We sell gifts in the traditional Chinese style through museum and department shops. We want a wooden jewellery box with a hinged lid, to stand on a dressing table.

1. Volume is 1,500 boxes a year.
2. The case is dark and the top has a lighter decorative field. The fittings are part of the look and stay in view.
3. Shut, with every fitting in place, the box goes into our gift carton, 210 × 150 × 85 mm inside.
4. Rings stand upright and small pieces lie apart at the top. Below them is a clear space of at least 140 × 85 × 14 mm, reached without emptying the top. Either level may hold 0.5 kg.
5. Empty mass is 0.75 kg at most. The box is carried in one hand.
6. The lid stays open by itself, and opens fully with 60 mm between the back of the case and a wall.
7. With the box held down, the open lid takes a 20 N push at its edge. The shut lid carries 50 N.
8. The lid stays fastened when the box is carried or turned over, and against a 20 N lift at the front. The fastening works by hand, without a key, at 15 N or less, and no loose piece of it can go astray.
9. It lives in heated homes at 30 to 70 % humidity, without splitting. It keeps dust out, and the seam opens by no more than 0.5 mm when the fastened lid is pulled.
10. Works cost is 65 euros at most, with 2,000 euros for tooling.
11. We are a joinery firm with saws, planers, lathes, routers, presses and a spray booth. Suppliers nearby do casting, stamping, laser cutting, turning, milling, plating, moulding, upholstery and standard fasteners.

**Design reasoning**

**What the brief loads and limits**

1. The hardest load is the 20 N push on the open lid. The lid's edge is 121 mm from the hinge axis, so the stop must take 20 × 121 = 2,420 N·mm.
2. The wall behind limits the opening angle. With a 35 mm deep lid, 95° reaches about 47 mm behind the case and 105° about 67 mm. The lid's centre of mass lies about 61 mm in front of the axis and 20 mm above it, so it passes over the axis at roughly 70°. I stop the lid at 95°, where its own weight holds it.

**Two levels in 76 mm**

3. The top level is a lift-out tray. A drawer below would also give access, but it needs a second fastening when the box is turned over, and its front competes with the lock for a 41 mm wall.
4. The heights add up from the table: the bottom's top face at 8 mm, felt 1, clear space 16, tray 18. The tray's rim is then at 43, half a millimetre below the top of the body's rim, so fingers reach the bays easily.
5. The lid is 35 mm deep because the tray's middle divider rises into it as a handle, with a 44 × 15 mm finger slot. The handle ends 2 mm under the lid panel, which keeps the tray down when the box is inverted.
6. The tray is 160.5 × 101 mm in a well of 162.5 × 103. Tilted, its diagonals are √(101² + 18²) = 102.6 and √(160.5² + 18²) = 161.5 mm, so it cannot wedge. It rests on runners 4 mm thick, and 2 mm still bears when the tray is pushed fully to one side.
7. One bay has seven foam ring rolls, 14 mm wide at 13 mm pitch, so they grip a ring. The other three are lined with felt.

**A case that moves with the seasons**

8. The walls are 8 mm rosewood, stained and lacquered, with the grain running round the box so that all four swell together in height. Walls of 12 mm would add about 140 g and use nearly all the mass allowance.
9. The corners are mitred, so no end grain shows. A hidden 5 mm square maple spline strengthens each joint.
10. The lid panel is 4 mm plywood with a camphor burl veneer. Solid burl 110 mm wide would move about 110 × 7 % × 0.25 = 1.9 mm between the humidity limits, against 1 mm of total room in the grooves, and costs more. The cost aim settles it. The bottom is plywood too.
11. The panel lies 3 mm below the frame, which protects the veneer. If only a 60 mm strip carries the 50 N, it sees (50 × 103 / 4) / (60 × 4² / 6) = 8 N/mm².
12. A lip on the body's rim, 2.5 mm high, enters a rebate in the lid with 0.6 mm of play. It keeps dust out, and its chamfer leads the tray in.

**Stopping the lid without pulling out nails**

13. Two brass hinges, 27 mm wide, are nailed on the back in plain view, three nails to a leaf. A stop built into them would pull about 50 N straight out on each nail near the seam, and nails hold worst that way. A chain would hang among the jewellery.
14. I use a slotted brass stay at each end. Its line passes 19.6 mm from the hinge axis, so the push pulls 2,420 / 19.6 = 123 N. This presses the hinge leaves onto the wood and loads the nails in shear.
15. The stay is 10 × 1.5 mm. If one stay takes everything, its weakest section, at the pivot hole, sees 123 / (2 × 2.35 × 1.5) = 17 N/mm².
16. Each stay runs in a 3 mm deep pocket behind a 6 mm rosewood liner, away from chains and from the tray.

**A fastening stronger than the hand that opens it**

17. A magnet or snap catch opens by lifting the lid. It cannot both hold 20 N and release at 15 N. A swinging hook can drop off when the box is inverted.
18. So a pin slides sideways through three posts, two on the body and one on the lid between them. It frees the lid after 14 mm and stays parked in the first post at 15 mm. A silk cord ties it to the box.
19. The pin is phosphor bronze, slit to form two prongs with a 3.5 mm bead that springs out behind the far post. Each prong closes 0.17 mm in the 3.2 mm eye: 3 × 0.6 × 0.17 / 10.75² = 0.26 % strain, which hard bronze takes elastically.
20. The posts are screwed from inside through the wall, because the load acts 6 mm out from the plate and pries at the post's foot.

**Making 1,500 without dies**

- Walls: sawn from planed strip and routed in two set-ups, with the mitres cut last. Grooves run right through and disappear in the mitres.
- Liners, tray sides and handle: sawn, then routed from one face, so pockets and housings are open.
- Panels, runners, splines and the other tray pieces: sawn from stock thicknesses.
- Hinge leaves, lock plates and stays: laser-cut from brass C260. The tooling limit rules out progressive dies. The leaves are then curled, so they need ductile sheet and an inside radius (1.05 mm) above the 0.8 mm thickness.
- Posts: cut from 4 mm brass, drilled and tapped.
- Stay studs: turned from free-cutting brass C360. Lock pin: turned, then milled and slit. Pintles: sawn from 1.9 mm brass wire.
- Felt: cut with a steel-rule die. Ring rolls: cut from flocked foam strip.
- Bought: sixteen 1.4 × 7 brass nails, six M2 × 12 countersunk screws, two 4 × 12 dowel pins, two M4 washers.

**Assembly**

1. Glue the bottom and two splines into the back wall, slide on the ends, add the other splines and close with the front. Build the lid the same way round its panel.
2. Glue in liners and runners, sand the rims and lacquer.
3. Mesh the hinge leaves and rivet the pintles.
4. Nail on the lock plates. Screw on the posts, with the pin through the eyes of the body's two to line them up.
5. Press the studs through stays and washers into the lid. Glue in the floor felt.
6. Set the lid on with the stays in their pockets and nail on the hinges.
7. Open the lid and glue each guide pin in through liner and slot.
8. Glue up, line and insert the tray. Tie on the lock pin.

**Check against the brief**

1. Volume: not shown. 1,500 a year is about 30 a week; the hours per box have to be worked out.
2. Look: met, with a dark case, burl panel and brass outside.
3. Carton: met. The box is 190.5 × 133.5 × 76 mm over hinges and posts.
4. Storage: met. The lower space is 154.5 × 95 × 16 mm. With 5 N in the middle of one bay, the 3 mm tray floor sees (5 × 91 / 4) / (33.9 × 3² / 6) = 2 N/mm², against about 10 for thin plywood across its face grain; the bottom sees less.
5. Mass: met at about 600 g (rosewood 400 cm³ × 0.85, plywood 200 cm³ × 0.65, the rest 130 g). One hand's grip across the 119 mm depth has to be tried.
6. Lid open: met. It holds at 95° and, with play in the stays, reaches 48 mm behind the case.
7. Loads: 50 N on the lid is met if the panel's face grain runs front to back, as the drawing must say: 8 N/mm² against 30 or more. The 20 N push is to be tested at the stud's seat in the wood, where one stud taking all 123 N presses about 29 N/mm², mostly across the grain. If it gives, the stud needs a thicker spigot.
8. Fastening: the 20 N lift is met; the prying puts 20 × 6 × 11 / (11² + 5²) = 9 N on the farther post screw, or 4 N/mm² in M2 brass that bears over 200. The bead holds the pin in when the box is turned over, and the cord keeps it with the box. Working force is to be tested; I estimate 10 N in and 6 N out.
9. Climate: to be tested. The seam opens 0.3 mm on the lock's play at nominal sizes; post tolerances and the walls' shrinkage have to be worked out against the 0.2 mm left.
10. Cost and tooling: not costed. Plywood panels and die-free brass parts serve them, but both sums have to be worked out before release.

Weak spots still open: standing free with the lid open, the box tips at an estimated 0.9 N push on the lid's edge, or 1.2 N with the tray in. A heavier base must raise that, within the 150 g left, or the buyer must agree to it. Turned over, the box stays shut, but loose pieces can leave their bays; a padded tray cover would hold them. The stay pockets are open 3 mm wide at the rim and need a flap of felt. The buyer has yet to be asked about all three.

design.py (build123d, millimetres) builds the pieces and their assembly, and ends with product, the parts list, where each made piece names the folder of its shop programs. Its other words: bodies: what moves as one, the first standing still; joins: how the copies of a body hold; joints: a tree, each at 0 in the pose drawn; after: joints that move first; holds_by: the pair that keeps a setting, or hand, or load; stops: copies that meet at the end of a range; loops: pins that close a linkage; followers: pushed along until they touch; cables: drawn only; order: each copy with the way it comes from, and how far; show: about six seconds of the product at work; set: formed after fitting; comes_out: pulls right out; along: threaded on before the wire is fixed; limbs: a latch, tab or flap that bends as part of its piece; carries: the load of its use; yearly: how many are made in a year; spec: the ratings, loads, sizes and flows of such a product.

FILE: design.py
"""Rosewood jewellery box with a burl lid panel, outside brass hinges and a pin lock."""
from build123d import *


# Carcass
LENGTH, DEPTH, WALL = 190.5, 119, 8
BODY_H, LID_H = 41, 35
OUTER_R, INNER_R, PANEL_SUNK = 2, 3, 3
GLUE = 0.1  # glue line
LIP_W, LIP_H, LIP_PLAY, LIP_CHAMFER = 3.4, 2.5, 0.6, 1.5  # dust lip on the body's rim; its chamfer leads the tray in
PANEL_T, BOTTOM_UP, GROOVE_DEPTH, PANEL_ROOM = 4, 4, 4, 0.5
SPLINE_T, SPLINE_H, SPLINE_IN, SLOT_R = 5, 15, 5, 1.5  # square, hidden in each mitre
INSIDE_L, INSIDE_D = LENGTH - 2 * WALL, DEPTH - 2 * WALL
PANEL_L, PANEL_D = (size + 2 * (GROOVE_DEPTH - PANEL_ROOM) for size in (INSIDE_L, INSIDE_D))
GROOVE_W = PANEL_T + GLUE
REBATE_W, REBATE_H = LIP_W + LIP_PLAY, LIP_H + LIP_PLAY
SLOT_H, SLOT_W = SPLINE_H + 2 * SLOT_R, SPLINE_T + GLUE
SLOT_DEPTH = WALL - SPLINE_IN + SLOT_W / 2
FLOOR_Z = BOTTOM_UP + PANEL_T

# Heights in a wall, from the seam
PANEL_Z = LID_H - PANEL_SUNK - PANEL_T
BODY_GROOVE_Z, LID_GROOVE_Z = (z + PANEL_T - GROOVE_W / 2 for z in (BOTTOM_UP - BODY_H, PANEL_Z))
BODY_SPLINE_Z, LID_SPLINE_Z = (FLOOR_Z - BODY_H) / 2, (REBATE_H + PANEL_Z) / 2

# Hinges
HINGE_X, HINGE_W, SHEET, LEAF_R = 57, 27, 0.8, 1
UPPER_H, LOWER_H, MIDDLE_W = 19, 23, 12.5
PAIR_X, PAIR_Z, UPPER_PIN_Z, LOWER_PIN_Z = 7, 7, 16.5, 19
KNUCKLE_R, KNUCKLE_PLAY, NOTCH, CURL = 1.05, 0.2, 2.1, 295
PINTLE_D, PINTLE_HEAD_D, PINTLE_HEAD_H = 1.9, 3, 0.5
PIN_HEAD_D, PIN_HEAD_H = 3, 1
PIN_D, PIN_L, PIN_HOLE, PIN_PILOT, PILOT_DEPTH = 1.4, 7, 1.7, 1.1, 6
RELIEF_W, RELIEF_DEPTH = 3, 0.5  # in the wood, where the other leaf's knuckles turn
AXIS_OUT, BARREL_L = SHEET + KNUCKLE_R, HINGE_W - 2 * PINTLE_HEAD_H
OUTER_W = (BARREL_L - MIDDLE_W) / 2 - KNUCKLE_PLAY
UPPER_KNUCKLES = [(side * (BARREL_L - OUTER_W) / 2, OUTER_W) for side in (-1, 1)]  # middle and width of each
LOWER_KNUCKLES = [(0, MIDDLE_W)]
UPPER_PINS = [(-PAIR_X, PAIR_Z), (PAIR_X, PAIR_Z), (0, UPPER_PIN_Z)]
LOWER_PINS = [(-PAIR_X, PAIR_Z), (PAIR_X, PAIR_Z), (0, LOWER_PIN_Z)]

# Lock
PLATE_D, PLATE_GAP, PLATE_PINS = 50, 0.2, [(-17, 10), (17, 10)]
POST_T, POST_OUT, POST_H, POST_R = 4, 10, 20, 3
POST_PITCH, POST_RELIEF, POST_HEEL = 5, 1, 2
EYE_D, LID_EYE_D, EYE_OUT, EYE_RIM = 3.2, 3.6, 6, 4
SCREW_D, SCREW_L, SCREW_HEAD, SCREW_KEY = 2, 12, 4.5, 1.3  # ISO 10642 M2
SCREW_HOLE, SCREW_Z = 2.2, (7, 13)
TAP_DEPTH, TAP_DRILL, TAP_DRILL_DEPTH = 4.5, 1.6, 6
KNOB_D, KNOB_L, KNOB_R, COLLAR_L, NECK_D, NECK_L = 7, 12, 3, 2, 4, 3
SHANK_D, SHANK_L, TIP_D = 3.1, 19, 2.4
BEAD_D, RAMP_Z, BEAD_Z, NOSE_Z = 3.5, 13.5, 16.5, 17  # from the collar: the bead springs out behind the far post
SLIT_W, SLIT_Z, FLATS, FLATS_Z, FLATS_R = 1, 6, 1.6, 14.5, 1.5  # two prongs; the flats let the bead close to the eye's size
PARKED, PRONG_BEND = 15, 1.2  # drawn out so far, the pin frees the lid and its bead grips in the first post
CORD_D, CORD_HOLE, CORD_AT = 1, 1.5, (10, 7.5)  # a silk cord ties the pin to the posts
BODY_SCREWS = [(x, z) for x in (-POST_PITCH, POST_PITCH) for z in SCREW_Z]
LID_SCREWS = [(0, z) for z in SCREW_Z]

# Lid stays, one at each end
OPEN = 95
STAY_W, STAY_T, STAY_PLAY, SLOT_SPARE = 10, 1.5, 0.3, 2
PIVOT, GUIDE = Vector(0, 28, 10), Vector(0, DEPTH / 2 + AXIS_OUT, -6)  # from the hinge axis
STUD_D, FLANGE_D, FLANGE_T, SPIGOT_D, SPIGOT_L, STUD_CHAMFER = 5, 8, 1.2, 4.2, 6.6, 0.4  # the spigot is knurled
WASHER_D, WASHER_BORE, WASHER_T = 9, 4.3, 0.8  # ISO 7089 M4
GUIDE_D, GUIDE_L, GUIDE_CHAMFER = 4, 12, 0.4  # ISO 2338, held in both wall and liner
SEAT_D, SEAT_DEPTH = 4.1, 6  # for stud and guide pin
LINER_T, POCKET_W, POCKET_DEPTH, POCKET_SLOPE = 6, 22, 3, 26  # each stay runs in a pocket behind a liner
JOURNAL_L = STAY_T + STAY_PLAY
STAY_SHUT, STAY_OPEN = GUIDE - PIVOT, GUIDE - PIVOT.rotate(Axis.X, OPEN)

# Tray and lining
TRAY_H, TRAY_T, TRAY_PLAY, TRAY_Z = 18, 5, 1, 25
BAYS, HOUSING, TRAY_FLOOR_T, RUNNER_T, RUNNER_PLAY = 4, 2, 3, 4, 0.5
HANDLE_H, HANDLE_TOP, HANDLE_R = 39, 56, 10  # it ends just under the shut lid, which keeps the tray down
GRIP_L, GRIP_W, GRIP_Y = 44, 15, 24.5  # the handle's finger slot
FELT_T, FELT_R, FELT_PLAY = 1, 1, 0.5
ROLL_W, ROLL_H, ROLL_R, ROLLS = 14, 13, 4, 7  # wider than their pitch, so they press on each other
WELL_L, RUNNER_H = INSIDE_L - 2 * LINER_T, TRAY_Z - FLOOR_Z
LINER_L, LINER_H, GUIDE_UP = INSIDE_D - RUNNER_PLAY, RUNNER_H + TRAY_H, BODY_H + GUIDE.Z - FLOOR_Z
TRAY_L, TRAY_W = WELL_L - 2 * TRAY_PLAY, INSIDE_D - 2 * TRAY_PLAY
BAY_PITCH = (TRAY_L - TRAY_T) / BAYS
BAY_L, BAY_W = BAY_PITCH - TRAY_T, TRAY_W - 2 * TRAY_T
CROSS_L, DIVIDER_H, HOUSING_W = BAY_W + 2 * HOUSING, TRAY_H - TRAY_FLOOR_T, TRAY_T + GLUE

# Holes in the walls, as (x, z) from the middle of the seam
BODY_BACK_PINS = [(h + x, -z) for h in (-HINGE_X, HINGE_X) for x, z in LOWER_PINS]
LID_BACK_PINS = [(h + x, z) for h in (-HINGE_X, HINGE_X) for x, z in UPPER_PINS]
BODY_FRONT_PINS, BODY_FRONT_SCREWS = ([(x, -z) for x, z in holes] for holes in (PLATE_PINS, BODY_SCREWS))
BODY_END_HOLE = [(0, GUIDE.Z)]
LID_LEFT_HOLE, LID_RIGHT_HOLE = ([(side * (PIVOT.Y - GUIDE.Y), PIVOT.Z)] for side in (-1, 1))

# Reliefs in the back walls, as (x, length) along the seam
BODY_RELIEFS, LID_RELIEFS = ([(h + x, width + HINGE_W - BARREL_L) for h in (-HINGE_X, HINGE_X) for x, width in knuckles]
                             for knuckles in (UPPER_KNUCKLES, LOWER_KNUCKLES))


def outside(holes):
    """Places on a wall's outer face, y = 0."""
    return [Location((x, 0, z), (90, 0, 0)) for x, z in holes]


def inside(holes):
    """Places on a wall's inner face."""
    return [Location((x, WALL, z), (-90, 0, 0)) for x, z in holes]


def body_section():
    with BuildSketch(Plane.YZ) as section:
        Rectangle(WALL, BODY_H, align=(Align.MIN, Align.MAX))
        with Locations((WALL, 0)):
            Rectangle(LIP_W, LIP_H, align=(Align.MAX, Align.MIN))
        chamfer(section.vertices().sort_by_distance((WALL, LIP_H))[0], LIP_CHAMFER)
        with Locations((WALL, BODY_GROOVE_Z)):
            Rectangle(2 * GROOVE_DEPTH, GROOVE_W, mode=Mode.SUBTRACT)
    return section.sketch


def lid_section():
    with BuildSketch(Plane.YZ) as section:
        Rectangle(WALL, LID_H, align=Align.MIN)
        fillet(section.vertices().sort_by_distance((0, LID_H))[0], OUTER_R)
        fillet(section.vertices().sort_by_distance((WALL, LID_H))[0], INNER_R)
        with Locations((WALL, 0)):
            Rectangle(2 * REBATE_W, 2 * REBATE_H, mode=Mode.SUBTRACT)
        with Locations((WALL, LID_GROOVE_Z)):
            Rectangle(2 * GROOVE_DEPTH, GROOVE_W, mode=Mode.SUBTRACT)
    return section.sketch


def wall(section, length, spline_z, pins=(), screws=(), stay=(), reliefs=()):
    """A mitred wall with a blind spline slot at each end, and the holes for its fittings."""
    with BuildPart() as part:
        extrude(section, length / 2, both=True)
        for side in (-1, 1):
            split(bisect_by=Plane((side * length / 2, 0, 0), z_dir=(side, 1, 0)), keep=Keep.BOTTOM)
            with BuildSketch(*inside([(side * (length / 2 - SPLINE_IN + SLOT_W / 2), spline_z)])):
                RectangleRounded(2 * SLOT_W, SLOT_H, SLOT_R)
            extrude(amount=-SLOT_DEPTH, mode=Mode.SUBTRACT)
        for x, size in reliefs:
            with BuildSketch(*outside([(x, 0)])):
                SlotOverall(size, RELIEF_W)
            extrude(amount=-RELIEF_DEPTH, mode=Mode.SUBTRACT)
        for place in outside(pins):
            with Locations(place):
                Hole(PIN_PILOT / 2, PILOT_DEPTH)
        for place in inside(screws):
            with Locations(place):
                CounterSinkHole(SCREW_HOLE / 2, SCREW_HEAD / 2, counter_sink_angle=90)
        for place in inside(stay):
            with Locations(place):
                Hole(SEAT_D / 2, SEAT_DEPTH)
    return part.part


def make_body_back():
    return wall(body_section(), LENGTH, BODY_SPLINE_Z, pins=BODY_BACK_PINS, reliefs=BODY_RELIEFS)


def make_body_front():
    return wall(body_section(), LENGTH, BODY_SPLINE_Z, pins=BODY_FRONT_PINS, screws=BODY_FRONT_SCREWS)


def make_body_end():
    return wall(body_section(), DEPTH, BODY_SPLINE_Z, stay=BODY_END_HOLE)


def make_lid_back():
    return wall(lid_section(), LENGTH, LID_SPLINE_Z, pins=LID_BACK_PINS, reliefs=LID_RELIEFS)


def make_lid_front():
    return wall(lid_section(), LENGTH, LID_SPLINE_Z, pins=PLATE_PINS, screws=LID_SCREWS)


def make_lid_right_end():
    return wall(lid_section(), DEPTH, LID_SPLINE_Z, stay=LID_RIGHT_HOLE)


def make_lid_left_end():
    return wall(lid_section(), DEPTH, LID_SPLINE_Z, stay=LID_LEFT_HOLE)


def board(length, width, thickness, radius=0):
    with BuildPart() as part:
        with BuildSketch() as outline:
            Rectangle(length, width)
            if radius:
                fillet(outline.vertices(), radius)
        extrude(amount=thickness)
    return part.part


def make_spline():
    return board(SPLINE_T, SPLINE_T, SPLINE_H)


def make_bottom():
    return board(PANEL_L, PANEL_D, PANEL_T)


def make_lid_panel():
    """Burl-veneered plywood; its edges lie in the groove, under the frame's moulding."""
    return board(PANEL_L, PANEL_D, PANEL_T)


def leaf_flat(height, pins, tongues, tongue_l=0):
    """A leaf's outline; its tongues run on past the hinge axis, y = 0, by tongue_l."""
    with BuildSketch() as flat:
        with Locations((0, NOTCH)):
            Rectangle(HINGE_W, height - NOTCH, align=(Align.CENTER, Align.MIN))
        fillet(flat.vertices().group_by(Axis.Y)[-1], LEAF_R)
        for x, width in tongues:
            with Locations((x, NOTCH)):
                Rectangle(width, NOTCH + tongue_l, align=(Align.CENTER, Align.MAX))
        with Locations(pins):
            Circle(PIN_HOLE / 2, mode=Mode.SUBTRACT)
    return flat.sketch


def leaf(height, pins, tongues):
    with BuildPart() as part:
        extrude(leaf_flat(height, pins, tongues), SHEET, dir=(0, 0, 1))
        for root in part.faces().group_by(Axis.Y)[0]:
            revolve(root, Axis((0, 0, AXIS_OUT), (-1, 0, 0)), CURL)
    return part.part


def make_upper_leaf():
    return leaf(UPPER_H, UPPER_PINS, UPPER_KNUCKLES)


def make_lower_leaf():
    return leaf(LOWER_H, LOWER_PINS, LOWER_KNUCKLES)


def make_pintle():
    with BuildPart() as part:
        Cylinder(PINTLE_D / 2, BARREL_L)
        with Locations((0, 0, BARREL_L / 2)):
            Cylinder(PINTLE_HEAD_D / 2, PINTLE_HEAD_H, align=(Align.CENTER, Align.CENTER, Align.MIN))
        fillet(part.edges().sort_by(Axis.Z)[-1], 0.8 * PINTLE_HEAD_H)
        mirror(about=Plane.XY)
    return part.part


def turned(points):
    """A round piece about z, from the corners (r, z) of its half section."""
    with BuildPart() as part:
        with BuildSketch(Plane.XZ):
            with BuildLine():
                Polyline(points, close=True)
            make_face()
        revolve(axis=Axis.Z)
    return part.part


def make_pin():
    with BuildPart() as part:
        with BuildSketch(Plane.XZ):
            with BuildLine():
                Polyline((0, PIN_HEAD_H), (0, -PIN_L), (PIN_D / 2, PIN_D - PIN_L), (PIN_D / 2, 0), (PIN_HEAD_D / 2, 0))
                TangentArc((0, PIN_HEAD_H), (PIN_HEAD_D / 2, 0), tangent=(1, 0))
            make_face()
        revolve(axis=Axis.Z)
    return part.part


def plate(screws):
    with BuildPart() as part:
        with BuildSketch() as outline:
            Circle(PLATE_D / 2)
            split(bisect_by=Plane.ZX.offset(PLATE_GAP))
            fillet(outline.vertices().group_by(Axis.Y)[0], LEAF_R)
            with Locations(PLATE_PINS):
                Circle(PIN_HOLE / 2, mode=Mode.SUBTRACT)
            with Locations(screws):
                Circle(SCREW_HOLE / 2, mode=Mode.SUBTRACT)
        extrude(amount=SHEET)
    return part.part


def make_body_plate():
    return plate(BODY_SCREWS)


def make_lid_plate():
    return plate(LID_SCREWS)


def post_outline():
    """The post from the side; beyond the seam, x = 0, it stands clear of the other plate."""
    with BuildSketch() as outline:
        with Locations((-EYE_RIM, 0)):
            Rectangle(POST_H, POST_OUT, align=Align.MIN)
        fillet(outline.vertices().group_by(Axis.Y)[-1], POST_R)
        Polygon((-EYE_RIM, 0), (POST_HEEL, 0), (POST_HEEL / 2, POST_RELIEF), (-EYE_RIM, POST_RELIEF), align=None, mode=Mode.SUBTRACT)
    return outline.sketch


def post(eye, cords=()):
    with BuildPart() as part:
        extrude(post_outline(), POST_T / 2, both=True)
        with Locations((0, EYE_OUT)):
            Hole(eye / 2)
        for place in cords:
            with Locations(place):
                Hole(CORD_HOLE / 2)
        with Locations(outside([(x, 0) for x in SCREW_Z])):
            Hole(SCREW_D / 2, TAP_DEPTH)
            Hole(TAP_DRILL / 2, TAP_DRILL_DEPTH)
    return part.part


def make_lock_post():
    return post(EYE_D, [CORD_AT])


def make_lid_post():
    """Its wider eye lets the pin through when the lid sits a little off."""
    return post(LID_EYE_D)


def make_lock_pin():
    """A straight pin whose slit end springs open behind the far post."""
    with BuildPart() as part:
        add(turned([(0, -KNOB_L), (KNOB_D / 2, -KNOB_L), (KNOB_D / 2, 0), (SHANK_D / 2, 0), (SHANK_D / 2, RAMP_Z),
                    (BEAD_D / 2, BEAD_Z), (BEAD_D / 2, NOSE_Z), (TIP_D / 2, SHANK_L), (0, SHANK_L)]))
        fillet(part.edges().sort_by(Axis.Z)[0], KNOB_R)
        with BuildSketch(Plane.XY.offset(-COLLAR_L)):
            Circle(KNOB_D)
            Circle(NECK_D / 2, mode=Mode.SUBTRACT)
        extrude(amount=-NECK_L, mode=Mode.SUBTRACT)
        with BuildSketch(Plane.XY.offset(SLIT_Z)):
            Rectangle(KNOB_D, SLIT_W)
        extrude(amount=SHANK_L, mode=Mode.SUBTRACT)
        with BuildSketch(Plane.XZ):
            with Locations([(side * (FLATS / 2 + FLATS_R), SHANK_L) for side in (-1, 1)]):
                SlotCenterToCenter(2 * (SHANK_L - FLATS_Z), 2 * FLATS_R, rotation=90)
        extrude(amount=BEAD_D, both=True, mode=Mode.SUBTRACT)
    return part.part


def make_post_screw():
    r, head = SCREW_D / 2, SCREW_HEAD / 2
    with BuildPart() as part:
        add(turned([(0, 0), (head, 0), (r, r - head), (r, -SCREW_L), (0, -SCREW_L)]))
        with BuildSketch():
            RegularPolygon(SCREW_KEY / 2, 6, major_radius=False)
        extrude(amount=-1, mode=Mode.SUBTRACT)
    return part.part


def make_stay():
    near, far = STAY_SHUT.length - SLOT_SPARE, STAY_OPEN.length - STAY_PLAY / 2
    with BuildPart() as part:
        with BuildSketch():
            with Locations((far / 2, 0)):
                SlotCenterToCenter(far, STAY_W)
            Circle((STUD_D + STAY_PLAY) / 2, mode=Mode.SUBTRACT)
            with Locations(((near + far) / 2, 0)):
                SlotCenterToCenter(far - near, GUIDE_D + STAY_PLAY, mode=Mode.SUBTRACT)
        extrude(amount=STAY_T / 2, both=True)
    return part.part


def make_stay_stud():
    """The stay turns between its flange and the washer that its shoulder seats on, z = 0."""
    with BuildPart() as part:
        add(turned([(0, -SPIGOT_L), (SPIGOT_D / 2, -SPIGOT_L), (SPIGOT_D / 2, 0), (STUD_D / 2, 0), (STUD_D / 2, JOURNAL_L),
                    (FLANGE_D / 2, JOURNAL_L), (FLANGE_D / 2, JOURNAL_L + FLANGE_T), (0, JOURNAL_L + FLANGE_T)]))
        rims = part.edges().sort_by(Axis.Z)
        chamfer([rims[0], rims[-1]], STUD_CHAMFER)
    return part.part


def make_stay_washer():
    return turned([(WASHER_BORE / 2, 0), (WASHER_D / 2, 0), (WASHER_D / 2, WASHER_T), (WASHER_BORE / 2, WASHER_T)])


def make_guide_pin():
    with BuildPart() as part:
        Cylinder(GUIDE_D / 2, GUIDE_L, align=(Align.CENTER, Align.CENTER, Align.MIN))
        chamfer(part.edges().filter_by(GeomType.CIRCLE), GUIDE_CHAMFER)
    return part.part


def liner(slope):
    """It lies with its hidden face, and the stay's slanting pocket, uppermost."""
    with BuildPart() as part:
        add(board(LINER_L, LINER_H, LINER_T))
        with BuildSketch(Plane.XY.offset(LINER_T)):
            with Locations((0, GUIDE_UP - LINER_H / 2)):
                Rectangle(2 * LINER_L, POCKET_W, rotation=slope)
        extrude(amount=-POCKET_DEPTH, mode=Mode.SUBTRACT)
        with Locations((0, GUIDE_UP - LINER_H / 2, LINER_T)):
            Hole(SEAT_D / 2)
    return part.part


def make_left_liner():
    return liner(POCKET_SLOPE)


def make_right_liner():
    return liner(-POCKET_SLOPE)


def make_runner():
    return board(WELL_L - RUNNER_PLAY, RUNNER_T, RUNNER_H)


def make_end_runner():
    return board(INSIDE_D - 2 * RUNNER_T - RUNNER_PLAY, RUNNER_T, RUNNER_H)


def make_tray_side():
    """It lies on its outer face, with five housings and the floor's rebate uppermost."""
    with BuildPart() as part:
        add(board(TRAY_L, TRAY_H, TRAY_T))
        with BuildSketch(Plane.XY.offset(TRAY_T)):
            with GridLocations(BAY_PITCH, 0, BAYS + 1, 1):
                Rectangle(HOUSING_W, TRAY_H)
            with Locations((0, -TRAY_H / 2)):
                Rectangle(TRAY_L, 2 * TRAY_FLOOR_T)
        extrude(amount=-HOUSING, mode=Mode.SUBTRACT)
    return part.part


def make_tray_end():
    return board(CROSS_L, TRAY_T, TRAY_H)


def make_tray_divider():
    return board(CROSS_L, TRAY_T, DIVIDER_H)


def make_tray_handle():
    """The middle divider, which rises above the tray."""
    with BuildPart() as part:
        with BuildSketch() as outline:
            Polygon((-CROSS_L / 2, 0), (CROSS_L / 2, 0), (CROSS_L / 2, DIVIDER_H), (HANDLE_TOP / 2, HANDLE_H),
                    (-HANDLE_TOP / 2, HANDLE_H), (-CROSS_L / 2, DIVIDER_H), align=None)
            fillet(outline.vertices().group_by(Axis.Y)[-1], HANDLE_R)
            with Locations((0, GRIP_Y)):
                SlotOverall(GRIP_L, GRIP_W, mode=Mode.SUBTRACT)
        extrude(amount=TRAY_T / 2, both=True)
    return part.part


def make_tray_floor():
    return board(TRAY_L - 2 * TRAY_T, CROSS_L, TRAY_FLOOR_T)


def make_floor_lining():
    return board(WELL_L - 2 * RUNNER_T - FELT_PLAY, INSIDE_D - 2 * RUNNER_T - FELT_PLAY, FELT_T, FELT_R)


def make_tray_lining():
    return board(BAY_L - FELT_PLAY, BAY_W - FELT_PLAY, FELT_T, FELT_R)


def make_ring_roll():
    """Solid velvet-flocked foam, glued down by its flat underside; drawn at its free width."""
    with BuildPart() as part:
        with BuildSketch(Plane.YZ):
            RectangleRounded(ROLL_W, ROLL_H, ROLL_R)
        extrude(amount=BAY_L / 2, both=True)
    return part.part


# Where the walls and fittings stand
BACK, FRONT = Location((0, -DEPTH / 2, BODY_H)), Location((0, DEPTH / 2, BODY_H), (0, 0, 180))
RIGHT, LEFT = Location((LENGTH / 2, 0, BODY_H), (0, 0, 90)), Location((-LENGTH / 2, 0, BODY_H), (0, 0, -90))
UP, DOWN = Rot(90, 0, 0), Rot(90, 0, 180)
AXIS = Vector(0, -DEPTH / 2 - AXIS_OUT, BODY_H)
STAYS_AT = [AXIS + (side * (INSIDE_L - 2 * WASHER_T - STAY_PLAY - STAY_T) / 2, 0, 0) for side in (-1, 1)]
LOCK_AT = Vector(POST_PITCH + POST_T / 2, DEPTH / 2 + SHEET + EYE_OUT, BODY_H)

CORD_END = Vector(LOCK_AT.X, DEPTH / 2 + SHEET + CORD_AT[1], BODY_H - CORD_AT[0])
LINER_AT = Pos(0, WALL + LINER_T, FLOOR_Z + LINER_H / 2 - BODY_H) * UP
BAY_Z = TRAY_Z + TRAY_FLOOR_T

if __name__ == "__main__":
    spline, pin, post_screw = make_spline(), make_pin(), make_post_screw()
    corners = [Pos(x * (LENGTH / 2 - SPLINE_IN), y * (DEPTH / 2 - SPLINE_IN), BODY_H - SPLINE_H / 2)
               for x, y in ((-1, -1), (1, -1), (1, 1), (-1, 1))]
    hinges = [BACK * Pos(x, 0, 0) for x in (-HINGE_X, HINGE_X)]
    stud_seats = [LEFT * inside(LID_LEFT_HOLE)[0], RIGHT * inside(LID_RIGHT_HOLE)[0]]
    sides = [Rot(0, 0, turn) for turn in (0, 180)]
    bays = [place.position.X for place in GridLocations(BAY_PITCH, 0, BAYS, 1)]
    assembly = Compound(children=[
        BACK * make_body_back(),  # Body back-1
        FRONT * make_body_front(),  # Body front-1
        RIGHT * make_body_end(),  # Body right end-1
        LEFT * make_body_end(),  # Body left end-1
        Pos(0, 0, BOTTOM_UP) * make_bottom(),  # Bottom-1
        BACK * make_lid_back(),  # Lid back-1
        FRONT * make_lid_front(),  # Lid front-1
        RIGHT * make_lid_right_end(),  # Lid right end-1
        LEFT * make_lid_left_end(),  # Lid left end-1
        Pos(0, 0, BODY_H + PANEL_Z) * make_lid_panel(),  # Lid panel-1
        *[corner * Pos(0, 0, z) * spline for z in (BODY_SPLINE_Z, LID_SPLINE_Z) for corner in corners],  # Spline
        *[place * DOWN * make_lower_leaf() for place in hinges],  # Lower leaf
        *[place * UP * make_upper_leaf() for place in hinges],  # Upper leaf
        *[place * Pos(0, -AXIS_OUT, 0) * Rot(0, 90, 0) * make_pintle() for place in hinges],  # Pintle
        *[BACK * place * Pos(0, 0, SHEET) * pin for place in outside(BODY_BACK_PINS + LID_BACK_PINS)],  # Pin
        *[FRONT * place * Pos(0, 0, SHEET) * pin for place in outside(BODY_FRONT_PINS + PLATE_PINS)],  # Pin
        FRONT * DOWN * make_body_plate(),  # Body plate-1
        FRONT * UP * make_lid_plate(),  # Lid plate-1
        *[FRONT * Location((x, -SHEET, 0), (0, -90, 180)) * make_lock_post() for x in (-POST_PITCH, POST_PITCH)],  # Lock post
        FRONT * Location((0, -SHEET, 0), (0, 90, 180)) * make_lid_post(),  # Lid post-1
        *[FRONT * place * post_screw for place in inside(BODY_FRONT_SCREWS + LID_SCREWS)],  # Post screw
        Location(LOCK_AT, (0, -90, 0)) * make_lock_pin(),  # Lock pin-1
        *[Plane(at + PIVOT, x_dir=STAY_SHUT, z_dir=(1, 0, 0)).location * make_stay() for at in STAYS_AT],  # Stay
        *[seat * make_stay_washer() for seat in stud_seats],  # Stay washer
        *[seat * Pos(0, 0, WASHER_T) * make_stay_stud() for seat in stud_seats],  # Stay stud
        *[end * inside(BODY_END_HOLE)[0] * Pos(0, 0, -SEAT_DEPTH) * make_guide_pin() for end in (LEFT, RIGHT)],  # Guide pin
        LEFT * LINER_AT * make_left_liner(),  # Left liner-1
        RIGHT * LINER_AT * make_right_liner(),  # Right liner-1
        *[side * Pos(0, (INSIDE_D - RUNNER_T) / 2, FLOOR_Z) * make_runner() for side in sides],  # Runner
        *[side * Location(((WELL_L - RUNNER_T) / 2, 0, FLOOR_Z), (0, 0, 90)) * make_end_runner() for side in sides],  # End runner
        Pos(0, 0, FLOOR_Z) * make_floor_lining(),  # Floor lining-1
        Pos(0, 0, TRAY_Z) * make_tray_floor(),  # Tray floor-1
        *[side * Pos(0, TRAY_W / 2, TRAY_Z + TRAY_H / 2) * UP * make_tray_side() for side in sides],  # Tray side
        *[side * Location(((TRAY_L - TRAY_T) / 2, 0, TRAY_Z), (0, 0, 90)) * make_tray_end() for side in sides],  # Tray end
        *[side * Location((BAY_PITCH, 0, BAY_Z), (0, 0, 90)) * make_tray_divider() for side in sides],  # Tray divider
        Location((0, 0, BAY_Z), (90, 90, 0)) * make_tray_handle(),  # Tray handle-1
        *[Pos(x, 0, BAY_Z) * make_tray_lining() for x in bays[:-1]],  # Tray lining
        *[Pos(bays[-1], 0, BAY_Z + ROLL_H / 2) * place * make_ring_roll() for place in GridLocations(0, BAY_W / ROLLS, 1, ROLLS)],  # Ring roll
    ])


def copies(name, first, last):
    return [f"{name}-{n}" for n in range(first, last + 1)]


def made(material, finish, *names):
    return {name: {"folder": name.lower().replace(" ", "_"), "material": material, "finish": finish} for name in names}


def put(names, way, travel=30):
    return {"put": [names] if isinstance(names, str) else names, "from": way, "travel": travel}


def frame_joins(part, panel, splines):
    walls = [f"{part} {name}-1" for name in ("left end", "back", "right end", "front")]
    pairs = [pair for k in range(4) for pair in
             ((walls[k], walls[(k + 1) % 4]), (splines[k], walls[k]), (splines[k], walls[(k + 1) % 4]), (panel, walls[k]))]
    return [[a, b, "glue"] for a, b in pairs]


def frame_steps(part, panel, splines):
    """The back wall takes the panel, the ends slide on, and the front closes the frame."""
    return [{"put": [f"{part} back-1"]}, put(panel, Y), put(splines[:2], Y), put(f"{part} left end-1", MINUS_X),
            put(f"{part} right end-1", X), put(splines[2:], Y), put(f"{part} front-1", Y)]


def stay_to_lid(n, way):
    return [put(f"{name}-{n}", way) for name in ("Stay washer", "Stay", "Stay stud")]


def prong(n, side):
    y0, y1 = sorted((0, side * KNOB_D))
    return {"name": f"prong {n}", "of": "Lock pin-1", "box": [[-KNOB_D, y0, SLIT_Z], [KNOB_D, y1, SHANK_L + 1]],
            "at": LOCK_AT + (-SLIT_Z, side * (SLIT_W + SHANK_D) / 4, 0), "axis": [0, 0, side], "range": [0, PRONG_BEND]}


X, Y, Z, MINUS_X, MINUS_Y = [1, 0, 0], [0, 1, 0], [0, 0, 1], [-1, 0, 0], [0, -1, 0]
BODY_SPLINES, LID_SPLINES = copies("Spline", 1, 4), copies("Spline", 5, 8)
NAILED = {"Body back-1": copies("Pin", 1, 6), "Lid back-1": copies("Pin", 7, 12),
          "Body front-1": copies("Pin", 13, 14), "Lid front-1": copies("Pin", 15, 16)}
LID = ["Lid back-1", "Lid front-1", "Lid right end-1", "Lid left end-1", "Lid panel-1", *LID_SPLINES,
       *copies("Upper leaf", 1, 2), *copies("Pintle", 1, 2), *NAILED["Lid back-1"], *NAILED["Lid front-1"],
       "Lid plate-1", "Lid post-1", *copies("Post screw", 5, 6), *copies("Stay washer", 1, 2), *copies("Stay stud", 1, 2)]
LID_RAISED = {"aside": {piece: [0, -DEPTH, DEPTH] for piece in LID}}  # the lid is swung open on its hinges
TRAY_CROSS = copies("Tray end", 1, 2) + copies("Tray divider", 1, 2) + ["Tray handle-1"]
TRAY_SOFT = copies("Tray lining", 1, BAYS - 1) + copies("Ring roll", 1, ROLLS)
STAINED = "#220e10 stained rosewood"
BRASS = {"material": "brass", "finish": "brass"}
STAY_SWING = OPEN - STAY_SHUT.get_angle(STAY_OPEN)

product = {
    "name": "Rosewood jewellery box",
    "yearly": 1500,
    "pieces": {
        **made("rosewood", STAINED, "Body back", "Body front", "Lid back", "Lid front", "Lid right end", "Lid left end",
               "Left liner", "Right liner", "Runner", "End runner"),
        **{f"Body {side} end": {"folder": "body_end", "material": "rosewood", "finish": STAINED} for side in ("left", "right")},
        **made("plywood", "#e0914a camphor wood", "Lid panel"),  # plywood veneered with camphor burl
        **made("plywood", STAINED, "Bottom"),  # birch plywood stained to match
        **made("plywood", "maple", "Tray floor"),
        **made("maple", "maple", "Spline", "Tray side", "Tray end", "Tray divider", "Tray handle"),
        **made("brass C260", "brass", "Upper leaf", "Lower leaf", "Body plate", "Lid plate", "Lock post", "Lid post", "Stay"),
        **made("brass C360", "brass", "Stay stud"),
        **made("phosphor bronze", "phosphor bronze", "Lock pin"),
        **made("felt", "red felt", "Floor lining", "Tray lining"),
        **made("foam", "red velvet", "Ring roll"),
        "Pintle": {"folder": "pintle", "material": "brass C260", "finish": "brass", "set": True},
        "Pin": {"bought": f"brass escutcheon nail {PIN_D} x {PIN_L}", **BRASS},
        "Post screw": {"bought": f"ISO10642 M{SCREW_D}x{SCREW_L}", **BRASS},
        "Guide pin": {"bought": f"ISO2338 {GUIDE_D}x{GUIDE_L}", **BRASS},
        "Stay washer": {"bought": "ISO7089 M4", **BRASS},
    },
    "bodies": {
        "body": ["Body back-1"],
        "lid": LID,
        "stay 1": ["Stay-1"],
        "stay 2": ["Stay-2"],
        "lock pin": ["Lock pin-1"],
        "tray": ["Tray floor-1", *copies("Tray side", 1, 2), *TRAY_CROSS, *TRAY_SOFT],
    },
    "joins": [
        *frame_joins("Body", "Bottom-1", BODY_SPLINES), *frame_joins("Lid", "Lid panel-1", LID_SPLINES),
        *[[f"Pintle-{n}", f"Upper leaf-{n}", "stake"] for n in (1, 2)],
        *[[nail, host, "press"] for host, nails in NAILED.items() for nail in nails],  # nailed into undersize pilots
        ["Stay stud-1", "Lid left end-1", "press"], ["Stay stud-2", "Lid right end-1", "press"],
        *[[piece, "Body left end-1", "glue"] for piece in ("Left liner-1", "Guide pin-1")],
        *[[piece, "Body right end-1", "glue"] for piece in ("Right liner-1", "Guide pin-2")],
        ["End runner-1", "Right liner-1", "glue"], ["End runner-2", "Left liner-1", "glue"],
        ["Runner-1", "Body front-1", "glue"], ["Runner-2", "Body back-1", "glue"], ["Floor lining-1", "Bottom-1", "glue"],
        *[[side, other, "glue"] for side in copies("Tray side", 1, 2) for other in ["Tray floor-1", *TRAY_CROSS]],
        *[[piece, "Tray floor-1", "glue"] for piece in TRAY_CROSS + TRAY_SOFT],
    ],
    "joints": [
        {"name": "lock", "type": "slide", "on": "body", "moves": "lock pin", "at": LOCK_AT, "axis": X, "range": [0, SHANK_L],
         "comes_out": True, "holds_by": ["Lock pin-1", "Lock post-2"]},
        {"name": "lid", "type": "hinge", "on": "body", "moves": "lid", "at": AXIS, "axis": X,
         "range": [0, OPEN], "after": {"lock": PARKED}},
        *[{"name": f"stay {n}", "type": "hinge", "on": "lid", "moves": f"stay {n}", "at": at + PIVOT, "axis": X,
           "range": [-STAY_SWING, 0]} for n, at in enumerate(STAYS_AT, 1)],
        {"name": "tray", "type": "slide", "on": "body", "moves": "tray", "at": [0, 0, TRAY_Z], "axis": Z, "range": [0, 50],
         "comes_out": True, "holds_by": "hand", "after": {"lock": PARKED, "lid": OPEN}},  # it lifts right out
    ],
    "limbs": [prong(1, 1), prong(2, -1)],
    "followers": [{"joint": f"prong {n}", "between": [f"prong {n}", *copies("Lock post", 1, 2)], "toward": -1} for n in (1, 2)],
    "cables": [{"d": CORD_D, "finish": "red silk", "through": [
        ["lock pin", LOCK_AT + (COLLAR_L + NECK_L / 2, 0, -NECK_D / 2), [0, 0, -1]],
        *[["body", CORD_END + step, MINUS_X] for step in ((PARKED / 2, 0, -PARKED / 2), (0, 0, 0), (-2 * CORD_END.X, 0, 0))]]}],
    "loops": [{"between": [f"stay {n}", "body"], "type": "slot", "at": at + GUIDE, "axis": X, "along": STAY_SHUT.normalized()}
              for n, at in enumerate(STAYS_AT, 1)],
    "stops": [{"joint": "lock", "at": 0, "between": ["Lock pin-1", "Lock post-1"]},
              {"joint": "lid", "at": 0, "between": ["Lid front-1", "Body front-1"]},
              {"joint": "lid", "at": OPEN, "between": ["Stay-1", "Guide pin-1"]},
              {"joint": "lid", "at": OPEN, "between": ["Stay-2", "Guide pin-2"]},
              {"joint": "tray", "at": 0, "between": ["Tray side-1", "Runner-1"]}],
    "order": [
        {"group": "lid", "steps": [*frame_steps("Lid", "Lid panel-1", LID_SPLINES), put("Lid plate-1", Y), put(NAILED["Lid front-1"], Y),
                                   put("Lid post-1", Y), put(copies("Post screw", 5, 6), MINUS_Y),
                                   *stay_to_lid(1, X), *stay_to_lid(2, MINUS_X)]},
        *[{"group": f"hinge {n}", "steps": [{"put": [f"Lower leaf-{n}"]}, put(f"Upper leaf-{n}", Z), put(f"Pintle-{n}", X, 35)]} for n in (1, 2)],
        {"group": "tray", "steps": [{"put": ["Tray floor-1"]}, put(TRAY_CROSS, Z), put("Tray side-1", Y), put("Tray side-2", MINUS_Y),
                                    *[put(piece, Z) for piece in TRAY_SOFT]]},
        *frame_steps("Body", "Bottom-1", BODY_SPLINES), put(["Left liner-1", "Right liner-1"], Z, 50),
        put(copies("Runner", 1, 2), Z, 50), put(copies("End runner", 1, 2), Z, 50),
        put("Body plate-1", Y), put(NAILED["Body front-1"], Y), put(copies("Lock post", 1, 2), Y), put(copies("Post screw", 1, 4), MINUS_Y),
        put("Floor lining-1", Z, 50),
        {"put": ["@lid"], "path": [[0, 0, EYE_RIM], Vector(0, -DEPTH / 2, 0).rotate(Axis.X, -POCKET_SLOPE), [0, 0, BODY_H]]},  # the stays enter their pockets
        put("@hinge 1", MINUS_Y), put("@hinge 2", MINUS_Y), put(copies("Pin", 1, 12), MINUS_Y),
        put("Guide pin-1", X) | LID_RAISED, put("Guide pin-2", MINUS_X) | LID_RAISED, put("@tray", Z, 22) | LID_RAISED,
        put("Lock pin-1", X),
    ],
    "show": [{"move": {"lock": PARKED}, "seconds": 0.7}, {"move": {"lid": OPEN}, "seconds": 1.6},
             {"move": {"tray": 45}, "seconds": 1}, {"move": {"tray": 0}, "seconds": 0.9},
             {"move": {"lid": 0}, "seconds": 1.3}, {"move": {"lock": 0}, "seconds": 0.5}],
    "carries": [{"on": ["Lid panel-1"], "newtons": 50}, {"on": ["Bottom-1"], "newtons": 5}, {"on": ["Tray floor-1"], "newtons": 5}],
    "spec": {"size": [LENGTH, None, BODY_H + LID_H], "grams": 600, "loads": [{"joint": "lid", "newtons": 20}]},
}
